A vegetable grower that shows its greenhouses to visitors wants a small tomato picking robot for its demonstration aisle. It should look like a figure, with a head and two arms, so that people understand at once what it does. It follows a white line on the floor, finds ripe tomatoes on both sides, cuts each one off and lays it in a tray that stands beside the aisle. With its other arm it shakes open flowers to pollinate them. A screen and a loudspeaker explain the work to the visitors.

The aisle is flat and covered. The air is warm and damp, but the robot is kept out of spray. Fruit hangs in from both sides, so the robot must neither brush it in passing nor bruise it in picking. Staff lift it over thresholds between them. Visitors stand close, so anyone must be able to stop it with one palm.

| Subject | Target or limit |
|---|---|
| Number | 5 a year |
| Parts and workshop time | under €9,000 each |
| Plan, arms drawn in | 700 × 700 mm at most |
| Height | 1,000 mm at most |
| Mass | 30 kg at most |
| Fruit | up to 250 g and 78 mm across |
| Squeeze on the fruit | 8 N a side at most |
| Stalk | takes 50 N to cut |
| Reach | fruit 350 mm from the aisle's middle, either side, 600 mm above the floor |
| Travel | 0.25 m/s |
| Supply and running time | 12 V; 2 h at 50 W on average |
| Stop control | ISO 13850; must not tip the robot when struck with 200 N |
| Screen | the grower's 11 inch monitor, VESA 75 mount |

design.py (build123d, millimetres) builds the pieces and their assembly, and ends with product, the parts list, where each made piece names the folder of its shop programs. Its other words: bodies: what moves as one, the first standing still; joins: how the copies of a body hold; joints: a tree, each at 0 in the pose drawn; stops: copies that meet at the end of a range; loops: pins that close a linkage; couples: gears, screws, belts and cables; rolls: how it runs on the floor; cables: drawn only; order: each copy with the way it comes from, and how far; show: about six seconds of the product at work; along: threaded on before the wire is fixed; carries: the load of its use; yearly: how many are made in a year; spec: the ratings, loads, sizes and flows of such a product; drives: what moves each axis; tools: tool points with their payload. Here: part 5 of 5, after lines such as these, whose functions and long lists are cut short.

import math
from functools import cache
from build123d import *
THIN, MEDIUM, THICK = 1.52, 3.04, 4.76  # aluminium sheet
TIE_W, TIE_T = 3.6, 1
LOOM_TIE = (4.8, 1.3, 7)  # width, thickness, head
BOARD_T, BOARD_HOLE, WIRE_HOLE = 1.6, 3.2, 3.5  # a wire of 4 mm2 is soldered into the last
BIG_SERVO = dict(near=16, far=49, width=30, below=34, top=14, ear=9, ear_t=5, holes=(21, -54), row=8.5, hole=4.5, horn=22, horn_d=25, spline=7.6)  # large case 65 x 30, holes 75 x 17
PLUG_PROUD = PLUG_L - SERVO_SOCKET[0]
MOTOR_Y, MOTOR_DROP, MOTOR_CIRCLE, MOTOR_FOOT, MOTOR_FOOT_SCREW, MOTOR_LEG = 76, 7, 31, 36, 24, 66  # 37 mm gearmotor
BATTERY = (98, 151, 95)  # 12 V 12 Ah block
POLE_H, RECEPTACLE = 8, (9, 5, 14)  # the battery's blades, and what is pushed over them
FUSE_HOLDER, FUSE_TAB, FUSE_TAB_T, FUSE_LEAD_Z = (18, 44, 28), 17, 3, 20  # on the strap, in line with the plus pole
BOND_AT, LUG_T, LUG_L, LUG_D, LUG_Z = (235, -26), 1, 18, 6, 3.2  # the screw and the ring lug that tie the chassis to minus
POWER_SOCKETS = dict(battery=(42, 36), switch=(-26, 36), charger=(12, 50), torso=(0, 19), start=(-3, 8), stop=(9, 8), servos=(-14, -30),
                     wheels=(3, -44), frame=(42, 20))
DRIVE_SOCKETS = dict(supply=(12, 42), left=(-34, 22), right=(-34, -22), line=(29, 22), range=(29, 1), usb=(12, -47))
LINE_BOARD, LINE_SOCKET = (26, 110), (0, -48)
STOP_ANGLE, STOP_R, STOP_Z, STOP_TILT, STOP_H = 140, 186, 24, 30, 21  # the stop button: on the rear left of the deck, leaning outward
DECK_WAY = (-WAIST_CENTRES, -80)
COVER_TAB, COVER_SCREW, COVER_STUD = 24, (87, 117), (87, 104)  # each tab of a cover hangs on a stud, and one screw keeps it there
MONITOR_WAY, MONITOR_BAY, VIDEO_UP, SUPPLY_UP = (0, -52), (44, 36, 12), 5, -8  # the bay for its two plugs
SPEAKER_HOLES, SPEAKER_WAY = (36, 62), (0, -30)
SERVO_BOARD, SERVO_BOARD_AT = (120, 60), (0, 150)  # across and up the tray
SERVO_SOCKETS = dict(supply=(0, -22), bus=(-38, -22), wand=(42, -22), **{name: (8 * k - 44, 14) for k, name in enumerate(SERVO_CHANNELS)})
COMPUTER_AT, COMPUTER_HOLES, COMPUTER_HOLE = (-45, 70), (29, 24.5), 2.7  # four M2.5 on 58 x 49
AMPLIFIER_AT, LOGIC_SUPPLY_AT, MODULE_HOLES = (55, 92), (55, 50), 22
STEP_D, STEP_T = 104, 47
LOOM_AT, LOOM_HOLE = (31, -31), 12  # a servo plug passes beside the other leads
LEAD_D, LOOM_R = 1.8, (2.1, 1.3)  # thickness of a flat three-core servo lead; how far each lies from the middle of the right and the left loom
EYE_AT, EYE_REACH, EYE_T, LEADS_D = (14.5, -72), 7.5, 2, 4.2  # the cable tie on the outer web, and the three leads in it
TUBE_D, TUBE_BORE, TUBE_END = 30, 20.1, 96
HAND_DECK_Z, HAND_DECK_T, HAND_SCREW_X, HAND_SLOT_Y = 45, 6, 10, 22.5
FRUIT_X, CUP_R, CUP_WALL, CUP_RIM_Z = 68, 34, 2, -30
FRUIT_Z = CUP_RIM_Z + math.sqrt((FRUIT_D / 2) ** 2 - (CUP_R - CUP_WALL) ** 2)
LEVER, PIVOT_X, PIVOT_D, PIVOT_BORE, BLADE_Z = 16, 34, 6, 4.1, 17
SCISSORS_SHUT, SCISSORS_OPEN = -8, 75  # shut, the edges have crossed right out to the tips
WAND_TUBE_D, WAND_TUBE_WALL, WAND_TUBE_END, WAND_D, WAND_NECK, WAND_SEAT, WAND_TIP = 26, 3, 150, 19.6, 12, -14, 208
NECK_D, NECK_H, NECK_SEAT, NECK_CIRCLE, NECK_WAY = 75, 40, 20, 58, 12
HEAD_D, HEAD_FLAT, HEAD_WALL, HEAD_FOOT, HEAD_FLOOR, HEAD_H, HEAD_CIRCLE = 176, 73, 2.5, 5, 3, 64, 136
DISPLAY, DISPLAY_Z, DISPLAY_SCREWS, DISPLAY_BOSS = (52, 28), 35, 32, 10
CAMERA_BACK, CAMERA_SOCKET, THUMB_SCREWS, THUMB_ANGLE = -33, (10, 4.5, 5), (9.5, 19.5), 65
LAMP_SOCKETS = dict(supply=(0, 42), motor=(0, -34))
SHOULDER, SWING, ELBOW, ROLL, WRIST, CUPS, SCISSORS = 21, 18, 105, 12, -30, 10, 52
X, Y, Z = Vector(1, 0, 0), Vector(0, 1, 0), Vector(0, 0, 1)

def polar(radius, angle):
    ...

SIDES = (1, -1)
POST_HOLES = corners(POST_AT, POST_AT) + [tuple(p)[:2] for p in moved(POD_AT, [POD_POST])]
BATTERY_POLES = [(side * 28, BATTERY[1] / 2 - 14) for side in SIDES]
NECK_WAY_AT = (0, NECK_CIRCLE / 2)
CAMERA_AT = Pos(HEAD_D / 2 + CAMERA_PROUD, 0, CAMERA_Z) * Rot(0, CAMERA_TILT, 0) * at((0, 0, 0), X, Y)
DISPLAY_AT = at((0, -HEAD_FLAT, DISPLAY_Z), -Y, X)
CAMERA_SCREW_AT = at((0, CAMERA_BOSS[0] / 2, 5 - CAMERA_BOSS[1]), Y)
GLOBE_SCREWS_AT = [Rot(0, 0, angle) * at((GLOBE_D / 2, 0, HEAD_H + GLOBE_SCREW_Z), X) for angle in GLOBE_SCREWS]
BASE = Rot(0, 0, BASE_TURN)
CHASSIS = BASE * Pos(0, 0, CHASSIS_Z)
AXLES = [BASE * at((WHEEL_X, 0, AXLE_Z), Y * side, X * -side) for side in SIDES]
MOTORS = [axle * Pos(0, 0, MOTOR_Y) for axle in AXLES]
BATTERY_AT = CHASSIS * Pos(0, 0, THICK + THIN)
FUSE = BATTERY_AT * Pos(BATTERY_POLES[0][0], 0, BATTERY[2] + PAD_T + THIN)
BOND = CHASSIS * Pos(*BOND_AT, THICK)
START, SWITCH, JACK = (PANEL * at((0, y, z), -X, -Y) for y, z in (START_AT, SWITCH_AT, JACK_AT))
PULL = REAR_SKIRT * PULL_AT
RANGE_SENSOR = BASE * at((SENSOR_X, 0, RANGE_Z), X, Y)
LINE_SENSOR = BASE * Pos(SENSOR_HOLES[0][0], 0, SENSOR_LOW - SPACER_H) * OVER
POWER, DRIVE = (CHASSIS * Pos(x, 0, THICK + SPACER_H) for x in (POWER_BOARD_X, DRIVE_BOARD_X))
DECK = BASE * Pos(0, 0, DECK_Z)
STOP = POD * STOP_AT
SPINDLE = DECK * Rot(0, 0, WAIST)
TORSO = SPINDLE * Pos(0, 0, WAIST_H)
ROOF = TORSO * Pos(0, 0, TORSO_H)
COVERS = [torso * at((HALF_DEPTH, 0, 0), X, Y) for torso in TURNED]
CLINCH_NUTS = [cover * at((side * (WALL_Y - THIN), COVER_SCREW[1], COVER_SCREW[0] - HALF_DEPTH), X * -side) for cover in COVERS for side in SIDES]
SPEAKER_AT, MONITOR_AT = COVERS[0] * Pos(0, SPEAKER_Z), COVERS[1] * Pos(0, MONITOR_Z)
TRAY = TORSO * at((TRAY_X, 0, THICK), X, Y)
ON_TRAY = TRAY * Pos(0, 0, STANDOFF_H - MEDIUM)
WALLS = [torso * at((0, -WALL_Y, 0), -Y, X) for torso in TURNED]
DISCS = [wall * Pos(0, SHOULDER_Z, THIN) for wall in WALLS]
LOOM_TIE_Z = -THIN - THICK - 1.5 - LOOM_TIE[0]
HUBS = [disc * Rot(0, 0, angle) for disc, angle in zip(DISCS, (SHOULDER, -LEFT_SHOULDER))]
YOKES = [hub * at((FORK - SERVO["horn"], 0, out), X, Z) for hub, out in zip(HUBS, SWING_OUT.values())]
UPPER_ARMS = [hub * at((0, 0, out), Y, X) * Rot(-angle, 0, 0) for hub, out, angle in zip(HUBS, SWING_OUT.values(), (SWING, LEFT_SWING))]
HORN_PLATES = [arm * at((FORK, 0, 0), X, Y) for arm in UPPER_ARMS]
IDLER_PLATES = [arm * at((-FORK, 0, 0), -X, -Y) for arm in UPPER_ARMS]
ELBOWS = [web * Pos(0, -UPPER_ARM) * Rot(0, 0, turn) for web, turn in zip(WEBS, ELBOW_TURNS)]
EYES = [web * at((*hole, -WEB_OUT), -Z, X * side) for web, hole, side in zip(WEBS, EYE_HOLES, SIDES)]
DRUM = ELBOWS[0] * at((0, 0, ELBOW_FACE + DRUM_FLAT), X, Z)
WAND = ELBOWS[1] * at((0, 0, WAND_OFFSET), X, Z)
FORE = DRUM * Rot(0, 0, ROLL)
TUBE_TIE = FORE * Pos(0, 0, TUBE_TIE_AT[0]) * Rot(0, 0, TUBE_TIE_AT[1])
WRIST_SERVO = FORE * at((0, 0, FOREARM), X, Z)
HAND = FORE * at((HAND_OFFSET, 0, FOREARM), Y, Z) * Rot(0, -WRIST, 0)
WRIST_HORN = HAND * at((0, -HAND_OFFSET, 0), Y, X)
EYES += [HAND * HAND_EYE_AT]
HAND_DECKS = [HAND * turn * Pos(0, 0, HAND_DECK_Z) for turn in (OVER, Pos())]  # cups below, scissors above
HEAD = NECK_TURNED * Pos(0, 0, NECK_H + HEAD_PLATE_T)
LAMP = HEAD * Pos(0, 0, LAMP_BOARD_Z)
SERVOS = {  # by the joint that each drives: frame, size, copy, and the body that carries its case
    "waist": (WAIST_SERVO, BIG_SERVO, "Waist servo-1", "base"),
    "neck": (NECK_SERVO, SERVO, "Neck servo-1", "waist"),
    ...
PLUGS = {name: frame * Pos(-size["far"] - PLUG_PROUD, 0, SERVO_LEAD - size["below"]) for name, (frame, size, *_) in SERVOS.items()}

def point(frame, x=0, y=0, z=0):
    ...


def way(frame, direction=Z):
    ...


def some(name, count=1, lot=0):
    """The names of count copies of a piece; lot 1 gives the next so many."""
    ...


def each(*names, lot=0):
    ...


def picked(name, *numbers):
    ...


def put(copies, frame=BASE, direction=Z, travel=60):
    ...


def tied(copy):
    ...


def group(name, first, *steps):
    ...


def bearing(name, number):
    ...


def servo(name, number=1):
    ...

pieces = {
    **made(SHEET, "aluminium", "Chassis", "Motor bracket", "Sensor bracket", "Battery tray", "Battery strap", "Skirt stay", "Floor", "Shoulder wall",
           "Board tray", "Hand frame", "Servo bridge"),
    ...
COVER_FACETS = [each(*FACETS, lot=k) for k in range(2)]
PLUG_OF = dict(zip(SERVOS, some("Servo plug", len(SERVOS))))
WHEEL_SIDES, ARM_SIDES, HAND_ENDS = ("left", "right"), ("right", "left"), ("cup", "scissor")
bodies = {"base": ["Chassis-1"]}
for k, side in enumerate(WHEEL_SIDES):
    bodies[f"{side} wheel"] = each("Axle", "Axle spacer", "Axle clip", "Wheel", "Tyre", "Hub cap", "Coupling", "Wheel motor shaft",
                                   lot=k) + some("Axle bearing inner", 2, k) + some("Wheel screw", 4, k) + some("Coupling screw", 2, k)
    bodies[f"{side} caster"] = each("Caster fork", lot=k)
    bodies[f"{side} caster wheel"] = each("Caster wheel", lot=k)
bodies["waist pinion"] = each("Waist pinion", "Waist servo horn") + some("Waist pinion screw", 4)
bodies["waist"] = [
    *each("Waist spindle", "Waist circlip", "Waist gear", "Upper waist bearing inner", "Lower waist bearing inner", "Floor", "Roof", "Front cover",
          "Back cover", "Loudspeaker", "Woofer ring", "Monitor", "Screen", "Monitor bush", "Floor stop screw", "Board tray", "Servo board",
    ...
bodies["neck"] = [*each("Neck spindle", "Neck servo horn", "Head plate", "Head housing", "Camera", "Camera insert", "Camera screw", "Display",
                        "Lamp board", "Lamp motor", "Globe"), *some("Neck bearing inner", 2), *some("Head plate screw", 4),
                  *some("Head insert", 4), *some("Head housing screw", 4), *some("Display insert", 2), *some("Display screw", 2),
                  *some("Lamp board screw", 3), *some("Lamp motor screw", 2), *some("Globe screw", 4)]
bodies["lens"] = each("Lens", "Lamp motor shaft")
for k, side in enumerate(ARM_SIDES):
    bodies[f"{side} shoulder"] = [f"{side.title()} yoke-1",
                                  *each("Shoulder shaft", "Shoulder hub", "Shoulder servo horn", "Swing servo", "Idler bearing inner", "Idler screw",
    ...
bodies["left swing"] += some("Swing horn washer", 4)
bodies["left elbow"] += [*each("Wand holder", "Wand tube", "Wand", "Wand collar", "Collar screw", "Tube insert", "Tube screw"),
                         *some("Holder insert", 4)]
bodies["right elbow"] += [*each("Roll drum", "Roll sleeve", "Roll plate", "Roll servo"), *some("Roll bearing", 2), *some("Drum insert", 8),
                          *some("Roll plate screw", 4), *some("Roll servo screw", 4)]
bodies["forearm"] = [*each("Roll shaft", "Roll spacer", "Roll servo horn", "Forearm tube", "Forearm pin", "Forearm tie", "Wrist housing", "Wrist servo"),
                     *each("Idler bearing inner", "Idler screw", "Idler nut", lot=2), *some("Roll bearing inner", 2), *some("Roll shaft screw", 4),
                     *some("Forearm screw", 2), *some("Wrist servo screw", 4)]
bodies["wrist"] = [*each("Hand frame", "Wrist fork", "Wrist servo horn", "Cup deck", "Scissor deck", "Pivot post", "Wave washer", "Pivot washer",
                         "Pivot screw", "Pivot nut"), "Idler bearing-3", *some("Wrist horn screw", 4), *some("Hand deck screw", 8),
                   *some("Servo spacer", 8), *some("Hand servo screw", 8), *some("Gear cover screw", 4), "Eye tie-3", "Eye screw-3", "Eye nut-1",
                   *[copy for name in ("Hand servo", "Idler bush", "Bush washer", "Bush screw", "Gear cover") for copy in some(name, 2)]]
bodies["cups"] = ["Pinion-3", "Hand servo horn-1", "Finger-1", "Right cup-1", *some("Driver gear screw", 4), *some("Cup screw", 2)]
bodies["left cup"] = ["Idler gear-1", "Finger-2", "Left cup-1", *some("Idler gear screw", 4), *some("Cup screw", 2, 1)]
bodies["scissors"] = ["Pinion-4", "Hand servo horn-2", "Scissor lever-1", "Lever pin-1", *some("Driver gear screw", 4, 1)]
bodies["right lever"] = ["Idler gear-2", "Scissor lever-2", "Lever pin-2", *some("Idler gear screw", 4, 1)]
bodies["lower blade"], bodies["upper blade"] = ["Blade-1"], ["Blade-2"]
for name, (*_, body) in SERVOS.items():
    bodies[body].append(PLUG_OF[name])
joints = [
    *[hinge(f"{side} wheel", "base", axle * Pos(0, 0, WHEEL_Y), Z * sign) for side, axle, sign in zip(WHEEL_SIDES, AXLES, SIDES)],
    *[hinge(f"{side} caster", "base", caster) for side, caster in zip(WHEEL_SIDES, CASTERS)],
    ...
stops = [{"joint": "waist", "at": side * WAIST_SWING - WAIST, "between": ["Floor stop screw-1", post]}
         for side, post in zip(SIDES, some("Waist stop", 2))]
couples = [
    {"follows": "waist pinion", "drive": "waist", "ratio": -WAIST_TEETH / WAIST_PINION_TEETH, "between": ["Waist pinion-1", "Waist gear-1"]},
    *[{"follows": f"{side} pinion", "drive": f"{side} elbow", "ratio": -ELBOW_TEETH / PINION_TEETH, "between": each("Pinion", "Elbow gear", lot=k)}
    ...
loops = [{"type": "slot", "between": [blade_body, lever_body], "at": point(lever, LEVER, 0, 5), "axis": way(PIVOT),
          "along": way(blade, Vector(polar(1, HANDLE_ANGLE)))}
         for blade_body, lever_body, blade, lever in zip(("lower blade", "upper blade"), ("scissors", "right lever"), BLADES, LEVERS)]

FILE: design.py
# A servo's peak is what it gives at its current limit, and a pair of spur gears passes on 95 % of that. Rated is half the peak: a quarter
# of the stall torque for the large and the small servo, a third for the brushless one. A gear motor has its maker's figures. The servos
# keep these speeds themselves, from wherever they stand, and the cups close with 0.7 N m, which is 5 N a side. The wheels are for a
# flat, covered aisle.
drives = [
    *[{"joint": f"{side} wheel", "by": each("Wheel motor", "Wheel motor shaft", lot=k), "rated": 1.0, "peak": 3.0, "speed": 270}
      for k, side in enumerate(WHEEL_SIDES)],
    {"joint": "waist", "by": servo("Waist servo"), "rated": 4.2, "peak": 8.4, "speed": 45},
    {"joint": "neck", "by": servo("Neck servo"), "rated": 1.2, "peak": 2.4, "speed": 90},
    {"joint": "lens", "by": each("Lamp motor", "Lamp motor shaft"), "rated": 0.05, "peak": 0.15, "speed": 60},
    *[{"joint": f"{side} {joint}", "by": servo(f"{joint.title()} servo", k + 1), "rated": rated, "peak": 2 * rated, "speed": speed}
      for k, side in enumerate(ARM_SIDES) for joint, rated, speed in (("shoulder", 2.9, 45), ("swing", 2.7, 45), ("elbow", 1.7, 60))],
    *[{"joint": joint, "by": by, "rated": 1.2, "peak": 2.4, "speed": 90}
      for joint, by in (("forearm", servo("Roll servo")), ("wrist", servo("Wrist servo")), ("cups", servo("Hand servo")),
                        ("scissors", servo("Hand servo", 2)))],
]

joins = [
    *[[f"Axle bearing inner-{k + 1}", f"Axle-{k // 2 + 1}", "press"] for k in range(4)],
    *[[*each(a, b, lot=k), how] for k in range(2)
      for a, b, how in (("Tyre", "Wheel", "press"), ("Axle clip", "Axle", "snap"), ("Elbow pin", "Elbow shaft", "press"),
                        ("Lever pin", "Scissor lever", "press"))],
    *[[plate, "Deck-1", "glue"] for plate in some("Plinth plate", 4)],
    *[[f"Plinth plate-{k + 1}", f"Plinth plate-{(k + 1) % 4 + 1}", "glue"] for k in range(4)],
    # The bushes snap in
    *[[copy, sheet, "press"] for copy, sheet in zip(some("Small cable bush", 6) + some("Large cable bush", 3),
        ["Deck-1", "Roof-1", *some("Shoulder wall", 2), *some("Shoulder sleeve", 2), "Chassis-1", "Chassis-1", "Board tray-1"])],
    ["Monitor bush-1", "Back cover-1", "press"],
    *[[copy, "Waist spindle-1", "press"] for copy in some("Spindle bush", 2)],
    ["Battery pad-1", "Battery strap-1", "glue"],
    ["Strap stud-1", "Battery strap-1", "press"],
    *[[copy, "Battery-1", "press"] for copy in some("Battery terminal", 2)],
    *[[PLUG_OF[name], copy, "press"] for name, (_, _, copy, _) in SERVOS.items()],
    *[[f"{name}-1", "Waist housing-1", "press"] for name in ("Upper waist bearing", "Lower waist bearing")],
    ["Upper waist bearing inner-1", "Waist spindle-1", "press"],
    ["Waist circlip-1", "Waist spindle-1", "snap"],
    *[[copy, cover, "glue"] for facets, cover in zip(COVER_FACETS, each("Front cover", "Back cover")) for copy in facets],
    *[[copy, cover, "press"] for k, cover in enumerate(each("Front cover", "Back cover")) for copy in some("Cover nut", 2, k)],
    *[[copy, "Board tray-1", "press"] for copy in some("Standoff", 8) + some("Computer standoff", 4)],
    *[[copy, "Deck-1", "press"] for copy in some("Deck stud", 2)],
    *[[f"{name}-{k + 1}", f"{seat}-{k // 2 + 1}", "press"] for k in range(4)
      for name, seat in (("Side stud", "Side panel"), ("Cover stud", "Side panel"), ("Hub dowel", "Shoulder shaft"),
                         ("Shoulder bearing inner", "Shoulder shaft"))],
    *[[*each("Horn dowel", "Shoulder shaft", lot=k), "press"] for k in range(2)],
    *[[copy, seat, "press"] for copy, seat in zip(some("Idler bearing", 3), each("Right idler plate", "Left idler plate", "Wrist fork"))],
    *[[copy, web, "press"] for k in range(2) for copy, web in zip(some("Elbow bearing", 2, k), each("Inner web", "Outer web", lot=k))],
    *[[f"Elbow bearing inner-{k + 1}", f"Elbow shaft-{k // 2 + 1}", "press"] for k in range(4)],
    *[[copy, seat, "press"] for name, seat in (("Roll bearing inner", "Roll shaft-1"), ("Neck bearing", "Neck-1"),
                                               ("Neck bearing inner", "Neck spindle-1")) for copy in some(name, 2)],
    ["Forearm pin-1", "Roll shaft-1", "press"],
    ["Forearm tie-1", "Forearm tube-1", "tie"],
    # The knurled inserts are melted in
    *[[copy, "Roll drum-1", "press"] for copy in some("Drum insert", 8)],
    *[[copy, "Wand holder-1", "press"] for copy in some("Holder insert", 4) + some("Tube insert")],
    *[[copy, "Head housing-1", "press"] for copy in some("Camera insert") + some("Display insert", 2) + some("Head insert", 4)],
    ["Wand collar-1", "Wand tube-1", "glue"],
    ["Lens-1", "Lamp motor shaft-1", "press"],
]


def bearing_steps(frame, direction, first, spacer, housing, second):
    """Onto a shaft: each bearing is pressed by its inner ring, and the housing only slides over the outer rings, so no force passes the balls."""
    return [put(copies, frame, direction) for copies in (first, spacer, housing, second)]


def plug_step(name, back=20, *aside):
    """Straight into its socket from so far back, where it may have come from the side."""
    return {"put": [PLUG_OF[name]], "path": [way(PLUGS[name], X * -back), *aside]}


def wheel_steps(k):
    axle, name = AXLES[k], WHEEL_SIDES[k]
    return [
        group(f"{name} motor", each("Motor bracket", lot=k), put(each("Wheel motor", "Wheel motor shaft", lot=k), axle, -Z, 30),
              put(some("Motor screw", 4, k), axle),
              put(each("Coupling", lot=k), axle), put(f"Coupling screw-{2 * k + 1}", axle, -Y, 20)),
        put(f"@{name} motor", BASE, -Z, 80),
        put(picked("Motor bracket screw", 2 - k, 4 - k), BASE, -Z),
        group(f"{name} wheel", each("Wheel", lot=k), put(each("Tyre", lot=k), axle)),
        group(f"{name} axle", each("Axle", lot=k),
              *bearing_steps(axle, -Z, bearing("Axle bearing", 2 * k + 2), each("Axle spacer", lot=k), each("Bearing block", lot=k),
                             bearing("Axle bearing", 2 * k + 1)),
              put(each("Axle clip", lot=k), axle, -Y, 40), put(f"@{name} wheel", axle),
              put(each("Hub cap", lot=k), axle), put(some("Wheel screw", 4, k), axle)),
        put(f"@{name} axle", axle, Z, 150),
        put(picked("Block screw", 2 - k, 4 - k)),
        put(f"Coupling screw-{2 * k + 2}", axle, -Y, 20),
        put(each("Caster plate", "Caster fork", "Caster wheel", lot=k), BASE, -Z),
        put(some("Caster screw", 4, k), BASE, -Z, 20),
        put(some("Caster nut", 4, k), BASE, Z, 15),
    ]


def shoulder_steps(k):
    disc, name = DISCS[k], ARM_SIDES[k]
    return [
        group(f"{name} sleeve", each("Shoulder shaft", lot=k),
              *bearing_steps(disc, Z, bearing("Shoulder bearing", 2 * k + 1), each("Shoulder spacer", lot=k), each("Shoulder sleeve", lot=k),
                             bearing("Shoulder bearing", 2 * k + 2)),
              put(some("Hub dowel", 2, k), disc), put(each("Horn dowel", lot=k), disc, -Z), put(f"Small cable bush-{k + 5}", disc, -Z)),
        group(f"{name} housing", each("Shoulder housing", lot=k), put(f"@{name} sleeve", disc, -Z), put(some("Sleeve screw", 3, k), disc)),
        group(f"{name} panel", each("Side panel", lot=k), put(some("Side stud", 2, k) + some("Cover stud", 2, k), disc)),
        group(f"{name} yoke", f"{name.title()} yoke-1", put(each("Idler nut", lot=k), YOKES[k]), put(servo("Swing servo", k + 1), YOKES[k]),
              put(some("Swing servo screw", 4, k), YOKES[k], Z, 20), plug_step(f"{name} swing", 20, way(YOKES[k], Z * -30))),
        group(f"{name} wall", each("Shoulder wall", lot=k), put(f"Small cable bush-{k + 3}", disc, -Z), put(f"@{name} panel", disc),
              put(some("Side nut", 2, k), disc, -Z, 15), put(each("Side top screw", lot=k), disc),
              put(f"@{name} housing", disc), put(some("Housing screw", 4, k), disc),
              put(servo("Shoulder servo", k + 1), disc, -Z), put(each("Shoulder hub", lot=k), disc), put(some("Hub screw", 4, k), disc),
              put(some("Shoulder servo washer", 4, k), disc, -Z), put(some("Shoulder servo screw", 4, k), disc, -Z),
              put(f"@{name} yoke", disc), put(some("Yoke screw", 4, k), disc, Z, 20)),
        put(f"@{name} wall", disc, Z, 100),
        put(picked("Wall screw", 1 + k, 3 + k), BASE, Z, 20),
    ]


def cover_steps(k, unit_copies, screws, *bush):
    """A cover comes in level, and sinks at 45 degrees onto its studs."""
    cover, name = COVERS[k], ("front", "back")[k]
    return [
        group(f"{name} cover", f"{name.title()} cover-1", *[put(f"Cover nut-{2 * k + i + 1}", CLINCH_NUTS[2 * k + i], Z, 10) for i in range(2)],
              *[put(copy, cover, -Z) for copy in (*COVER_FACETS[k], *bush)],
              put(unit_copies, cover), put(some(screws, 4), cover, -Z)),
        {"put": [f"@{name} cover"], "path": [way(cover, (Y + Z) * (COVER_TAB / 2)), way(cover, Z * 120)]},
    ]


def hand_deck_steps(k, arm):
    deck, name = HAND_DECKS[k], HAND_ENDS[k]
    return [put(some("Servo spacer", 4, k), deck, -Z), put(servo("Hand servo", k + 1), deck, -Z), put(some("Hand servo screw", 4, k), deck, -Z),
            put(each("Idler bush", lot=k), deck), put(f"Pinion-{k + 3}", deck),
            put(each("Idler gear", lot=k), deck), put(each("Gear cover", lot=k), deck), put(some("Gear cover screw", 2, k), deck),
            put(f"@{name} {arm} 1", deck), put(f"@{name} {arm} 2", deck),
            put(some("Driver gear screw", 4, k) + some("Idler gear screw", 4, k), deck), put(each("Bush washer", lot=k), deck),
            put(each("Bush screw", lot=k), deck)]


def upper_arm_steps(k, first, *forearm):
    """The upper arm is built round the elbow shaft, which already carries the forearm or the wand; its idler plate closes it round the yoke."""
    elbow, name = ELBOWS[k], ARM_SIDES[k]
    return [
        group(f"{name} inner web", each("Inner web", lot=k), put(bearing("Elbow bearing", 2 * k + 1), elbow, -Z)),
        group(f"{name} outer web", each("Outer web", lot=k), put(bearing("Elbow bearing", 2 * k + 2), elbow), put(each("Eye tie", lot=k), elbow, -Z),
              put(each("Eye screw", lot=k), elbow, -Z), put(servo("Elbow servo", k + 1), elbow, -Z), put(some("Elbow servo screw", 4, k), elbow, -Z),
              put(each("Pinion", lot=k), elbow), put(some("Pinion screw", 4, k), elbow)),
        group(f"{name} idler plate", f"{name.title()} idler plate-1", put(bearing("Idler bearing", k + 1), IDLER_PLATES[k])),
        group(f"{name} arm", first, *forearm, put(each("Elbow shaft", lot=k), elbow, -Z), put(some("Elbow flange screw", 4, k), elbow, -Z),
              put(f"@{name} inner web", elbow, -Z), put(each("Elbow gear", lot=k), elbow, -Z),
              put(each("Elbow pin", lot=k), elbow, Y, 30), put(f"@{name} outer web", elbow, -Z),
              put(f"{name.title()} horn plate-1", HORN_PLATES[k], Z, 20), put(some("Web screw", 4, 2 * k), HORN_PLATES[k], Z, 15)),
        {"put": [f"@{name} arm"], "path": [way(HORN_PLATES[k], Z * 3), way(UPPER_ARMS[k], Y * -80)]},
        *[put(some("Swing horn washer", 4), HORN_PLATES[k], Z, 15)] * (name == "left"),
        put(some("Swing horn screw", 4, k), HORN_PLATES[k], Z, 15),
        put(f"@{name} idler plate", IDLER_PLATES[k], Z, 20), put(some("Web screw", 4, 2 * k + 1), IDLER_PLATES[k], Z, 15),
        put(each("Idler screw", lot=k), IDLER_PLATES[k], Z, 15),
    ]


order = [
    {"put": ["Chassis-1"]},
    put(some("Large cable bush", 2)), put(some("Post", len(POST_HOLES))), put(some("Post screw", len(POST_HOLES)), BASE, -Z),
    *wheel_steps(0), *wheel_steps(1),
    put("Tail skid-1", BASE, -Z), put("Skid screw-1"),
    put("Sensor bracket-1", BASE, -Z), put(some("Sensor bracket screw", 2), BASE, -Z, 15), put("Range sensor-1", BASE, X),
    put(some("Range sensor screw", 2), BASE, X),
    put(picked("Board spacer", 9, 10), BASE, -Z), put("Line board-1", BASE, -Z), put("Line hood-1", BASE, -Z),
    put(some("Line board screw", 2), BASE, -Z), put(some("Line board nut", 2), BASE, Z, 10),
    put(some("Board spacer", 8)), put(each("Power board", "Drive board")), put(some("Base board screw", 8)),
    put("Bond lug-1"), put("Bond screw-1"),
    group("service panel", "Service panel-1", put("Start button-1", START), put("Start button nut-1", START, -Z), put("Main switch-1", START, -Z),
          put("Main switch nut-1", START), put("Charging socket-1", START), put("Charging socket nut-1", START, -Z)),
    put("@service panel"), put(some("Panel screw", 2), BASE, Z, 15),
    put("Battery tray-1", BASE, Z, 260), put("Battery-1", BASE, Z, 260),
    group("strap", "Battery strap-1", put("Strap stud-1", BASE, -Z, 120), put("Main fuse holder-1"), put("Strap nut-1"),
          put("Battery pad-1", BASE, -Z, 110)),
    put("@strap", BASE, Z, 260), put(some("Strap screw", 2)), put(some("Battery terminal", 2)),
    put(some("Skirt stay", 2)), put(some("Stay screw", 4)),
    group("spindle", "Waist spindle-1", put("Waist gear-1", BASE, -Z, 80), put(some("Waist gear screw", 4), BASE, -Z),
          put("Spindle bush-1"), put("Spindle bush-2", BASE, -Z)),
    group("stop", "Stop pod-1", put("Stop button-1", STOP), put("Stop button nut-1", STOP, -Z)),
    group("deck", "Deck-1", put(some("Deck stud", 2)), put("Small cable bush-1"), put("Waist housing-1"),
          put(some("Waist housing screw", 4), BASE, -Z), put(bearing("Upper waist bearing", 1)), put("@spindle", BASE, Z, 80),
          put(bearing("Lower waist bearing", 1), BASE, -Z), put("Waist circlip-1", BASE, -Z, 20), put(some("Servo pillar", 2)),
          put("Servo bridge-1"), put(some("Bridge foot screw", 2), BASE, -Z), put(servo("Waist servo")), put(some("Bridge screw", 2)),
          put(some("Waist servo screw", 2)), put(some("Waist servo nut", 2), BASE, -Z), plug_step("waist"), put("Waist pinion-1"),
          put(some("Waist pinion screw", 4)), put(some("Waist stop", 2)), put(some("Waist stop screw", 2), BASE, -Z),
          put("Waist guard-1", BASE, Z, 90), put(some("Guard screw", 3), BASE, Z, 80), *[put(plate) for plate in some("Plinth plate", 4)],
          put("@stop"), put(some("Pod screw", 4), BASE, -Z)),
    put("@deck"), put(some("Post screw", len(POST_HOLES), 1)), put(some("Stay nut", 2), BASE, -Z, 15),
    group("floor", "Floor-1", put("Floor stop screw-1", BASE, -Z)), put("@floor"), put(some("Floor screw", 4)),
    *shoulder_steps(0), *shoulder_steps(1),
    group("tray", "Board tray-1", put("Large cable bush-3", TRAY), put(some("Standoff", 8) + some("Computer standoff", 4), TRAY, -Z),
          put(each("Servo board", "Computer", "Amplifier", "Logic converter"), TRAY),
          put(some("Tray board screw", 8) + some("Computer screw", 4), TRAY)),
    put("@tray", TRAY, -Z, 80), put(some("Tray screw", 2), BASE, Z, 20),
    group("head", "Head housing-1", put(some("Head insert", 4), HEAD, -Z, 10), put(some("Display insert", 2), HEAD, Y, 8),
          {"put": ["Display-1"], "path": [way(HEAD, Y * (DISPLAY_BOSS + 1)), way(HEAD, Z * HEAD_H)]}, put(some("Display screw", 2), HEAD, Y, 12),
          put("Camera-1", HEAD * CAMERA_AT), *[put(copy, HEAD * CAMERA_AT * CAMERA_SCREW_AT) for copy in each("Camera insert", "Camera screw")],
          put("Head plate-1", HEAD, -Z), put(some("Head housing screw", 4), HEAD, -Z)),
    group("roof", "Roof-1", put("Small cable bush-2", BASE, -Z), put("Neck-1"),
          put(some("Neck screw", 4), BASE, -Z), put(bearing("Neck bearing", 1)), put(bearing("Neck bearing", 2)), put("Neck spindle-1"),
          put(some("Servo spacer", 4, 2), BASE, -Z), put(servo("Neck servo"), BASE, -Z), put("@head"), put(some("Head plate screw", 4), BASE, Z, 130),
          put(some("Neck servo screw", 4), BASE, -Z)),
    put("@roof", BASE, Z, 160), put(some("Roof screw", 4)),
    group("lamp", "Lamp board-1", put(each("Lamp motor", "Lamp motor shaft"), BASE, -Z), put(some("Lamp motor screw", 2))),
    put("@lamp"), put(some("Lamp board screw", 3)), put("Lens-1"), put("Globe-1"),
    *[put(f"Globe screw-{k + 1}", HEAD * place, Z, 15) for k, place in enumerate(GLOBE_SCREWS_AT)],
    group("roll sleeve", "Roll shaft-1",
          *bearing_steps(DRUM, Z, bearing("Roll bearing", 1), "Roll spacer-1", "Roll sleeve-1", bearing("Roll bearing", 2))),
    *upper_arm_steps(0, "Roll drum-1", put(some("Drum insert", 4), DRUM, -X, 15), put(some("Drum insert", 4, 1), DRUM, -Z, 15),
                     put("@roll sleeve", DRUM, -Z), put("Roll plate-1", DRUM, -Z), put(some("Roll plate screw", 4), DRUM, -Z),
                     put(servo("Roll servo"), DRUM, -Z), put(some("Roll shaft screw", 4), DRUM), put(some("Roll servo screw", 4), DRUM, -Z),
                     put("Forearm tube-1", DRUM), put("Forearm pin-1", FORE, Y, 40)),
    group("wrist", "Wrist housing-1", put("Idler nut-3", WRIST_SERVO), put(servo("Wrist servo"), WRIST_SERVO),
          put(some("Wrist servo screw", 4), WRIST_SERVO), put("Wrist fork-1", WRIST_HORN, X), put("Hand frame-1", WRIST_SERVO),
          put(some("Wrist horn screw", 4), WRIST_SERVO, Z, 12), put(bearing("Idler bearing", 3), WRIST_SERVO, -Z, 15),
          put("Idler screw-3", WRIST_SERVO, -Z, 15), put("Eye tie-3", EYES[2], Z, 15), put("Eye screw-3", EYES[2], Z, 15),
          put("Eye nut-1", EYES[2], -Z, 15)),
    *[group(f"cup finger {k + 1}", f"Finger-{k + 1}", put(f"{side.title()} cup-1", HAND), put(some("Cup screw", 2, k), HAND, -Z))
      for k, side in enumerate(ARM_SIDES)],
    *[group(f"scissor lever {k + 1}", f"Scissor lever-{k + 1}", put(f"Lever pin-{k + 1}", HAND)) for k in range(2)],
    group("cups", "Cup deck-1", *hand_deck_steps(0, "finger")),
    group("scissors", "Scissor deck-1", *hand_deck_steps(1, "lever"),
          *[put(copy, HAND) for copy in ("Pivot post-1", "Blade-1", "Blade-2", "Wave washer-1", "Pivot washer-1", "Pivot screw-1")],
          put("Pivot nut-1", HAND, -Z, 15)),
    group("hand", "@wrist", put("@cups", HAND, -Z), put("@scissors", HAND), put(some("Hand deck screw", 4), HAND, Y, 15),
          put(some("Hand deck screw", 4, 1), HAND, -Y, 15)),
    put("@hand", DRUM, Z, 40), put("Forearm screw-1", FORE, Y, 20), put("Forearm screw-2", FORE, -Y, 20), tied("Forearm tie-1"),
    group("wand", "Wand tube-1", put("Wand collar-1", WAND), put("Wand-1", WAND, -Z, 240), put("Collar screw-1", WAND, Y, 20)),
    *upper_arm_steps(1, "Wand holder-1", put(some("Holder insert", 4), WAND, -X, 15), put("Tube insert-1", WAND, Y, 15), put("@wand", WAND),
                     put("Tube screw-1", WAND, Y, 15)),
    # The other leads are plugged and tied while the torso is still open at front and back.
    *[plug_step(name) for name in ("neck", "right shoulder", "left shoulder", "right elbow", "left elbow", "forearm", "wrist")],
    *[plug_step(name, 6, way(HAND, X * 40)) for name in ("cups", "scissors")],
    tied("Right loom tie-1"), tied("Left loom tie-1"),
    *cover_steps(0, each("Loudspeaker", "Woofer ring"), "Loudspeaker screw"),
    *cover_steps(1, each("Monitor", "Screen"), "Monitor screw", "Monitor bush-1"),
    *[put(some("Side screw", 2, k), WALLS[k], Z, 15) for k in range(2)],
    group("rear skirt", "Rear skirt-1", put("Skirt pull-1", PULL, X), put(some("Pull screw", 2), PULL, -X, 15)),
    put("Front skirt-1", BASE, X, 330), put("@rear skirt", BASE, -X, 330), put(some("Skirt screw", 6), BASE, Y, 15),
    put(some("Skirt screw", 6, 1), BASE, -Y, 15),
]


# ======== Cables
# 12 V, 40 A   sealed battery > 50 mm of lead > fuse on the strap > power board > main switch (single cores of 4 mm2); 33 A with every drive
#              at its peak. A charger of 14.7 V and 2 A feeds the battery through the socket, a diode and that fuse. A wire of 4 mm2 ties the
#              chassis to minus, at a screw of its own. The thinner cables have two cores or more, drawn as one
# 12 V aux     5 A fuse, not cut by the stop button > logic converter, and on from its terminals to monitor, amplifier and lamp board
#              (LEDs and lens motor).
# 12 V drive   40 A relay > servo board (24.6 A), and through a 7.5 A fuse > drive board (6 A). The start button pulls the relay in, and it
#              holds itself through the normally closed stop button on the deck, so it stays off when that is released. Once off, it shorts
#              this rail through 0.22 ohm. The servos have no brakes: their motors only slow the arms, which sink until they lie on the deck.
#              The Nano measures this rail, and takes from it through a diode, so USB keeps it running and feeds nothing back into the short.
#              The computer learns of a stop from it; at 11 V it shuts the blades, lays the arms down and ends the work.
# Servos       twelve, each on its own three-core lead with a plug at both ends, behind a 3 A resettable fuse; their current limits add up to
#              3 x 2.5 + 2 x 2.6 + 7 x 1.7 = 24.6 A. Driver and absolute encoder are in the servo. Over a half-duplex bus it reports position,
#              current and temperature, and it wakes without torque: the computer reads the pose, and ramps from there. The servo board
#              also switches 5 V to the wand.
# 5 V, 3 A     logic converter > computer > camera (USB) and display (pin header). The computer sends video to the monitor and sound to
#              the amplifier, which drives the loudspeaker.
# Wheels       a MOSFET bridge and a 3 A resettable fuse on the drive board for each motor (3 A stall); one six-core cable carries motor and
#              encoder. A regulator there gives 5 V to encoders, line board and range sensor; the Nano reads them, and takes its orders from
#              the computer by USB. It reads the line with the LEDs on and off, and takes the difference, so daylight drops out.
RED, ORANGE, BLACK, PALE = "#b8322a rubber", "#dd7a3c rubber", "black rubber", "#eee8dc rubber"
BEND_REACH = 32  # how far before a corner a cable starts to bend


def on(body, frame, *points):
    return [(body, (frame * Pos(*p)).position) for p in points]


def plugged(body, board, socket, *heights):
    """Out of a socket, square to its board."""
    return on(body, board, *[(*socket, z) for z in heights])


def servo_end(name, run):
    """Straight into the tail of a servo's plug."""
    return on(SERVOS[name][-1], PLUGS[name], (-run, 0, 0), (0, 0, 0))


def into_the_yoke(side, run):
    """From the idler's side into the channel."""
    return on(f"{side} shoulder", PLUGS[f"{side} swing"], (-run, 0, -40)) + servo_end(f"{side} swing", run)


def cable(d, finish, route):
    """A cable along the corners of a route, each rounded as widely as its neighbours allow."""
    legs = [b - a for (_, a), (_, b) in zip(route, route[1:])]
    room = [leg.length * (0.95 if k in (0, len(legs) - 1) else 0.5 if route[k][0] == route[k + 1][0] else 0.35) for k, leg in enumerate(legs)]
    through = [(*route[0], legs[0])]
    for k, (body, corner) in enumerate(route[1:-1]):
        reach = min(room[k], room[k + 1], BEND_REACH)
        through += [(body, corner + leg.normalized() * (side * reach), leg) for side, leg in zip((-1, 1), legs[k:k + 2])]
    through.append((*route[-1], legs[-1]))
    kept = [spot for spot, last in zip(through, [None, *through]) if last is None or (spot[1] - last[1]).length > 0.2]
    return {"d": d, "finish": finish,
            "through": [[body, [round(v, 2) for v in place], [round(v, 4) for v in leg.normalized()]] for body, place, leg in kept]}


def strand(route, radius, angle):
    """One lead of a loom, beside the loom's middle line."""
    ways = [(b - a).normalized() for (_, a), (_, b) in zip(route, route[1:])]
    aside, corners_beside = Plane((0, 0, 0), x_dir=Z, z_dir=ways[0]).from_local_coords(polar(radius, angle)), []
    for (body, corner), before, after in zip(route, [ways[0], *ways], [*ways, ways[-1]]):
        mitre = aside - before * (aside.dot(before + after) / before.dot(before + after))
        corners_beside.append((body, corner + mitre))
        aside = mitre - after * mitre.dot(after)
    return corners_beside


def wrap(loop, radius):
    """White spiral wrap round the hanging stretch of a loom, drawn as a plain sleeve"""
    halfway = lambda spot, other: (spot[0], (spot[1] + other[1]) / 2)
    return cable(2 * radius + LEAD_D + 1, PALE, [halfway(loop[5], loop[4]), *loop[5:-1], halfway(loop[-2], loop[-1])])


def base_run(*points):
    return on("base", CHASSIS, *points)


def torso_run(*points):
    return on("waist", TORSO, *points)


def from_power(name, height, across=0):
    x, y = POWER_SOCKETS[name]
    return plugged("base", POWER, (x + across, y), BOARD_T, height)


def from_pole(k, height):
    return plugged("base", BATTERY_AT, BATTERY_POLES[k], *[BATTERY[2] + z for z in (RECEPTACLE[2], height)])


def from_drive(name, height):
    return plugged("base", DRIVE, DRIVE_SOCKETS[name], BOARD_T, height)


def from_servo_board(name, height, across=0):
    x, y = SERVO_SOCKETS[name]
    return plugged("waist", SERVO_DRIVER, (x + across, y), BOARD_T, height)


def into_monitor(up):
    return plugged("waist", MONITOR_AT, (MONITOR_WAY[0], MONITOR_WAY[1] + up), -24, MONITOR_BAY[2] + 6)


def from_terminal(module_at, side, place, height):
    return plugged("waist", ON_TRAY * Pos(*module_at), (12 * side, place), BOARD_T + 10, height)


def from_header(place, height):
    return plugged("waist", COMPUTER, (place, 24.5), BOARD_T + 8.5, height)


def from_port(row, height, run):
    return on("waist", COMPUTER, *[(-53.5 - x, 18 * row, height) for x in (0, run)])


def up_the_spindle(x, y, low, high):
    return on("base", SPINDLE, (x, y, -low)) + torso_run((x, y, high))


def up_the_neck(x, y, low):
    return on("waist", ROOF, *[(NECK_WAY_AT[0] + x, NECK_WAY_AT[1] + y, z) for z in (-low, NECK_H + 22)])


def shoulder_loom(k):
    """Through its tie, the wall and the housing."""
    return on("waist", DISCS[k], *[(*LOOM_AT, z) for z in (-75, LOOM_TIE_Z, LOOM_TIE_Z + LOOM_TIE[0], STEP_T - 8, 70)])


SERVO_DRIVER, COMPUTER = ON_TRAY * Pos(*SERVO_BOARD_AT), ON_TRAY * Pos(*COMPUTER_AT)
RIGHT_LOOP = shoulder_loom(0) + on("waist", DISCS[0], (-14, -70, 82)) + on("right swing", UPPER_ARMS[0], (-58, 50, -80), (-56, 22, -104))
LEFT_LOOP = shoulder_loom(1) + on("waist", DISCS[1], (120, -70, 82)) + on("left swing", UPPER_ARMS[1], (132, 22, -124), (62, -8, -88))
RIGHT_STRANDS = [strand(RIGHT_LOOP, LOOM_R[0], 60 * k) for k in range(6)]
LEFT_STRANDS = [strand(LEFT_LOOP, LOOM_R[1], 120 * k) for k in range(3)]


def through_the_eye(k, body):
    """Down the outer web, through its cable tie."""
    return on(body, EYES[k], *[(EYE_REACH, y * SIDES[k], LEADS_D / 2 + TIE_T) for y in (-12, 0, 12)])


# The leads of wrist and hand cross the elbow on its axis, outside the upper arm, and are tied to the forearm.
HAND_LOOM = (through_the_eye(0, "right swing") + on("right swing", UPPER_ARMS[0], (-14, -30, -112))
             + on("right elbow", ELBOWS[0], (16, -6, -36), (58, -24, -14))
             + on("forearm", TUBE_TIE, (44, 0, -28), *[((TUBE_D + LEADS_D) / 2, 0, z) for z in (-14, 0, 12)]))
HAND_STRANDS = [strand(HAND_LOOM, 1.1, 120 * k) for k in range(3)]
# Those of the hand go on in a loop beside the wrist, out of the plane that the hand sweeps, to a tie on its back.
WRIST_LOOP = (on("forearm", FORE, (-2, -38, 92), (12, -44, 116))
              + on("wrist", EYES[2], *[(EYE_REACH, y, LEADS_D / 2 + TIE_T) for y in (-17, 0, 14)]))
WRIST_STRANDS = [strand(WRIST_LOOP, 1, 180 * k) for k in range(2)]
WAND_STRANDS = [strand(through_the_eye(1, "left swing"), 1, 90 + 180 * k) for k in range(2)]


def up_to_the_eye(k):
    return on("right swing", UPPER_ARMS[0], (-48 - 2 * k, -22, -62), (-34, -24 - 2 * k, -40 + 2 * k))


base_cables = [
    cable(4, RED, from_pole(0, 29) + on("base", FUSE, (0, FUSE_HOLDER[1] / 2, FUSE_LEAD_Z))),
    cable(4, RED, on("base", FUSE, *[(0, -FUSE_HOLDER[1] / 2 - y, FUSE_LEAD_Z) for y in (0, 26)]) + base_run((190, -50, 127))
          + from_power("battery", 115, -3.6)[::-1]),
    cable(4, BLACK, from_pole(1, 52) + from_power("battery", 145, 3.6)[::-1]),
    *[cable(4, RED, from_power("switch", 60 + 6 * side, 3.6 * side)
            + base_run((108, 70 + 3 * side, 72 + 6 * side), (60, 92, 60 + 5 * side), (-60, 92, 60 + 5 * side), (-120, 68, 60 + 5 * side))
            + on("base", SWITCH, (0, 9 * side, -70), (0, 9 * side, -26 - MEDIUM))) for side in SIDES],
    cable(4, BLACK, from_power("frame", 32)  # ties the chassis to minus
          + on("base", BOND, (0, 46, 40), *[(0, y, LUG_Z) for y in (46, LUG_L)])),
    cable(3.5, BLACK, from_power("charger", 38) + base_run((110, 74, 46), (60, 92, 40), (-60, 92, 40), (-120, 66, 46))
          + on("base", JACK, (0, 0, -60), (0, 0, -13))),
    cable(3.5, BLACK, from_power("start", 100) + base_run((60, -40, 122), (-120, -30, 122)) + on("base", START, (0, 0, -80), (0, 0, -28))),
    cable(3, BLACK, from_power("stop", 185) + base_run((60, 48, 196), (-130, 48, 190)) + on("base", STOP, (0, 0, -80), (0, 0, -42))),
    cable(4, RED, from_power("wheels", 45) + base_run((110, -74, 50), (60, -92, 40), (-60, -92, 40), (-110, -60, 57))
          + from_drive("supply", 45)[::-1]),
    *[cable(3.5, BLACK, from_drive(name, 24) + base_run((-215, 5 * side, 34), (-215, 5 * side, -42))
            + on("base", motor, *[(x * side, -MOTOR_DROP, -63) for x in (40, 17.5)])) for name, side, motor in zip(WHEEL_SIDES, SIDES, MOTORS)],
    cable(3.5, PALE, from_drive("line", 70) + base_run((-80, 60, 112), (60, 80, 118), (228, 80, 80), (228, 80, -26))
          + plugged("base", LINE_SENSOR, LINE_SOCKET, -32, 0)),
    cable(3, PALE, from_drive("range", 80) + base_run((-70, 62, 122), (60, 86, 126), (234, 71, 90), (234, 71, -18))
          + on("base", RANGE_SENSOR, (0, 0, -35), (0, 0, 0))),
]

waist_cables = [
    *[cable(4, colour, from_power("servos", 150 + 5 * side, -3.6 * side) + up_the_spindle(-5.5, 2.3 * side, 82 - 5 * side, 60 - 5 * side)
            + from_servo_board("supply", 50, 3.6 * side)[::-1]) for colour, side in zip((RED, BLACK), SIDES)],
    cable(4, BLACK, from_power("torso", 140) + up_the_spindle(0, 5.8, 95, 30) + from_terminal(LOGIC_SUPPLY_AT, 1, -6, 45)[::-1]),
    cable(3.5, PALE, on("base", DRIVE, (*DRIVE_SOCKETS["usb"], 4.5), (DRIVE_SOCKETS["usb"][0], -78, 4.5), (DRIVE_SOCKETS["usb"][0], -78, 150))
          + up_the_spindle(5, -2.5, 80, 36) + torso_run((-10, -118, 40)) + from_port(-1, 6, 20)[::-1]),
    cable(LEAD_D, ORANGE, servo_end("waist", -DECK_WAY[1] - BIG_SERVO["far"] - PLUG_PROUD)[::-1]
          + on("base", DECK, (*DECK_WAY, -8), (*DECK_WAY, -40)) + up_the_spindle(0, -6.5, 40, 130) + from_servo_board("waist", 50)[::-1]),
]
torso_cables = [
    *[cable(LEAD_D, ORANGE, from_servo_board(f"{name} shoulder", 24) + torso_run((-14, -88 * side, 120)) + servo_end(f"{name} shoulder", 14))
      for name, side in zip(ARM_SIDES, SIDES)],
    cable(LEAD_D, ORANGE, from_servo_board("neck", 24) + torso_run((-22, 0, 205), (-48, 0, 222)) + servo_end("neck", 14)),
    cable(3, PALE, from_header(-20, 32) + from_servo_board("bus", 32)[::-1]),
    cable(3, RED, from_terminal(LOGIC_SUPPLY_AT, -1, 0, 30) + from_header(22, 30)[::-1]),
    cable(3, RED, from_terminal(LOGIC_SUPPLY_AT, 1, 6, 26) + from_terminal(AMPLIFIER_AT, 1, -6, 26)[::-1]),
    cable(3, BLACK, from_header(10, 38) + from_terminal(AMPLIFIER_AT, -1, -5, 38)[::-1]),
    cable(3, BLACK, from_terminal(AMPLIFIER_AT, -1, 5, 70) + on("waist", SPEAKER_AT, (*SPEAKER_WAY, -35), (*SPEAKER_WAY, 0))),
    cable(3, RED, from_terminal(LOGIC_SUPPLY_AT, 1, 0, 36) + torso_run((-14, 30, 36), (-14, 5, 36), (-78, 5, 36))
          + into_monitor(SUPPLY_UP)),
    cable(3.5, BLACK, on("waist", COMPUTER, (0, -28, 3.5), (0, -50, 3.5), (22, -50, 30), (41, -40, 24), (41, -40, -30)) + into_monitor(VIDEO_UP)),
]
head_cables = [
    cable(3.5, BLACK, from_port(1, 6, 20) + torso_run((20, -92, 100), (46, -20, 200)) + up_the_neck(2.6, 0, 50) + on("neck", HEAD, (34, 14, 22))
          + on("neck", HEAD * CAMERA_AT, (0, 0, -56), (0, 0, CAMERA_BACK + CAMERA_SOCKET[2]))),
    cable(3, PALE, from_header(-8, 72) + torso_run((24, 0, 190)) + up_the_neck(-2, -2.5, 56) + on("neck", HEAD, (-24, -8, 20))
          + on("neck", HEAD * DISPLAY_AT, (0, 0, -32), (0, 0, -DISPLAY_BOSS - BOARD_T))),
    cable(3, RED, from_terminal(AMPLIFIER_AT, 1, 6, 62) + torso_run((12, 50, 200)) + up_the_neck(-2, 2.5, 44)
          + plugged("neck", LAMP, LAMP_SOCKETS["supply"], -22, 0)),
    cable(3, RED, plugged("neck", LAMP, LAMP_SOCKETS["motor"], 0, -30) + plugged("neck", LAMP, (0, -10), -30, -20)),
]
arm_cables = [
    cable(LEAD_D, PALE, from_servo_board("right swing", 36) + RIGHT_STRANDS[0][:5] + on("right shoulder", HUBS[0], (4, -66, 66), (-50, -48, 68))
          + into_the_yoke("right", 10)),
    cable(LEAD_D, RED, from_servo_board("right elbow", 42) + RIGHT_STRANDS[1] + on("right swing", UPPER_ARMS[0], (-44, -30, -72), (-20, -40, -42))
          + servo_end("right elbow", 10)),
    cable(LEAD_D, PALE, from_servo_board("forearm", 48) + RIGHT_STRANDS[2]
          + on("right elbow", DRUM, (-34, 6, -62), (-22, 4, -100), (8, -26, -100), (14, -56, -70)) + servo_end("forearm", 10)),
    cable(LEAD_D, PALE, from_servo_board("wrist", 54) + RIGHT_STRANDS[3] + up_to_the_eye(0) + HAND_STRANDS[0]
          + servo_end("wrist", 20)),
    cable(LEAD_D, ORANGE, from_servo_board("cups", 60) + RIGHT_STRANDS[4] + up_to_the_eye(1) + HAND_STRANDS[1]
          + WRIST_STRANDS[0] + on("wrist", HAND, (-34, 4, -12), (-36, HAND_SLOT_Y - 4, -6)) + servo_end("cups", 8)),
    cable(LEAD_D, RED, from_servo_board("scissors", 66) + RIGHT_STRANDS[5] + up_to_the_eye(2) + HAND_STRANDS[2]
          + WRIST_STRANDS[1] + on("wrist", HAND, (-32, -2, -2), (-36, 4 - HAND_SLOT_Y, 6)) + servo_end("scissors", 8)),
    cable(LEAD_D, PALE, from_servo_board("left swing", 36) + LEFT_STRANDS[0][:5] + on("left shoulder", HUBS[1], (16, -62, 66), (-50, -48, 65))
          + into_the_yoke("left", 7)),
    cable(LEAD_D, PALE, from_servo_board("left elbow", 42) + LEFT_STRANDS[1] + on("left swing", UPPER_ARMS[1], (52, -22, -62), (34, -24, -40))
          + WAND_STRANDS[0] + on("left swing", UPPER_ARMS[1], (24, -34, -102), (24, -48, -80), (18, -46, -40))
              + servo_end("left elbow", 10)),
    cable(LEAD_D, PALE, from_servo_board("wand", 48) + LEFT_STRANDS[2] + on("left swing", UPPER_ARMS[1], (50, -19, -60), (35, -21, -38))
          + WAND_STRANDS[1] + on("left swing", UPPER_ARMS[1], (26, -26, -118), (62, -14, -150))
              + on("left elbow", WAND, (0, 0, -48), (0, 0, WAND_SEAT))),
]
wraps = [wrap(loop, radius) for loop, radius in zip((RIGHT_LOOP, LEFT_LOOP), LOOM_R)]
cables = base_cables + waist_cables + torso_cables + head_cables + arm_cables + wraps


product = {
    "name": "Tomato picking robot",
    "yearly": 5,
    "pieces": pieces,
    "bodies": bodies,
    "joins": joins,
    "joints": joints,
    "stops": stops,
    "couples": couples,
    "loops": loops,
    "drives": drives,
    "tools": [{"on": "Right cup-1", "at": point(HAND, FRUIT_X, 0, FRUIT_Z), "payload_kg": 0.25},
              {"on": "Wand-1", "at": point(WAND, 0, 0, WAND_TIP), "payload_kg": 0.02}],
    "rolls": {"along": way(BASE, X),
              "wheels": [[f"{side} {joint}", f"{piece}-{k + 1}"] for joint, piece in (("wheel", "Tyre"), ("caster wheel", "Caster wheel"))
                         for k, side in enumerate(WHEEL_SIDES)]},
    "cables": cables,
    "order": order,
    "show": [
        {"move": {"roll": 200, "neck": 22, "cups": 20, "lens": 50}, "seconds": 1},  # drive up to the plant and look
        {"move": {"right shoulder": 40, "right swing": -12, "right elbow": -55, "forearm": -9, "wrist": 9, "left shoulder": 40, "left elbow": -25,
                  "lens": 115}, "seconds": 1.2},  # reach, and touch a flower
        {"move": {"cups": -10, "lens": 140}, "seconds": 0.5},  # close the cups under the fruit
        {"move": {"scissors": SCISSORS_SHUT - SCISSORS, "lens": 175}, "seconds": 0.6},  # cut the stalk
        # Turn, and lower the level cups beside the aisle, where the grower's tray stands on its own post.
        {"move": {"waist": -92, "neck": -10, "right shoulder": 0, "right swing": 7, "right elbow": -100, "forearm": 30, "wrist": 84,
                  "left shoulder": 0, "left swing": 25, "left elbow": 0, "lens": 295}, "seconds": 2.2},
        {"move": {"cups": 25, "scissors": 0, "lens": 330}, "seconds": 0.6},  # let the fruit down
    ],
    "carries": [{"on": ["Right cup-1", "Left cup-1"], "newtons": 2.5}],
    "spec": {"grams": 25000, "volts": 12, "watts": 50, "run_hours": 2, "mates": [["Back cover-1", "VESA 75"]],
             "loads": [{"on": "Stop button-1", "newtons": 200, "way": way(STOP, -Z), "at": point(STOP, 0, 0, STOP_H)}],
             "work": [{"drive": "scissors", "by": "motor", "out": "upper blade", "travel": 24, "newtons": 50 * (FRUIT_X - PIVOT_X), "rated": 1200}]},
}
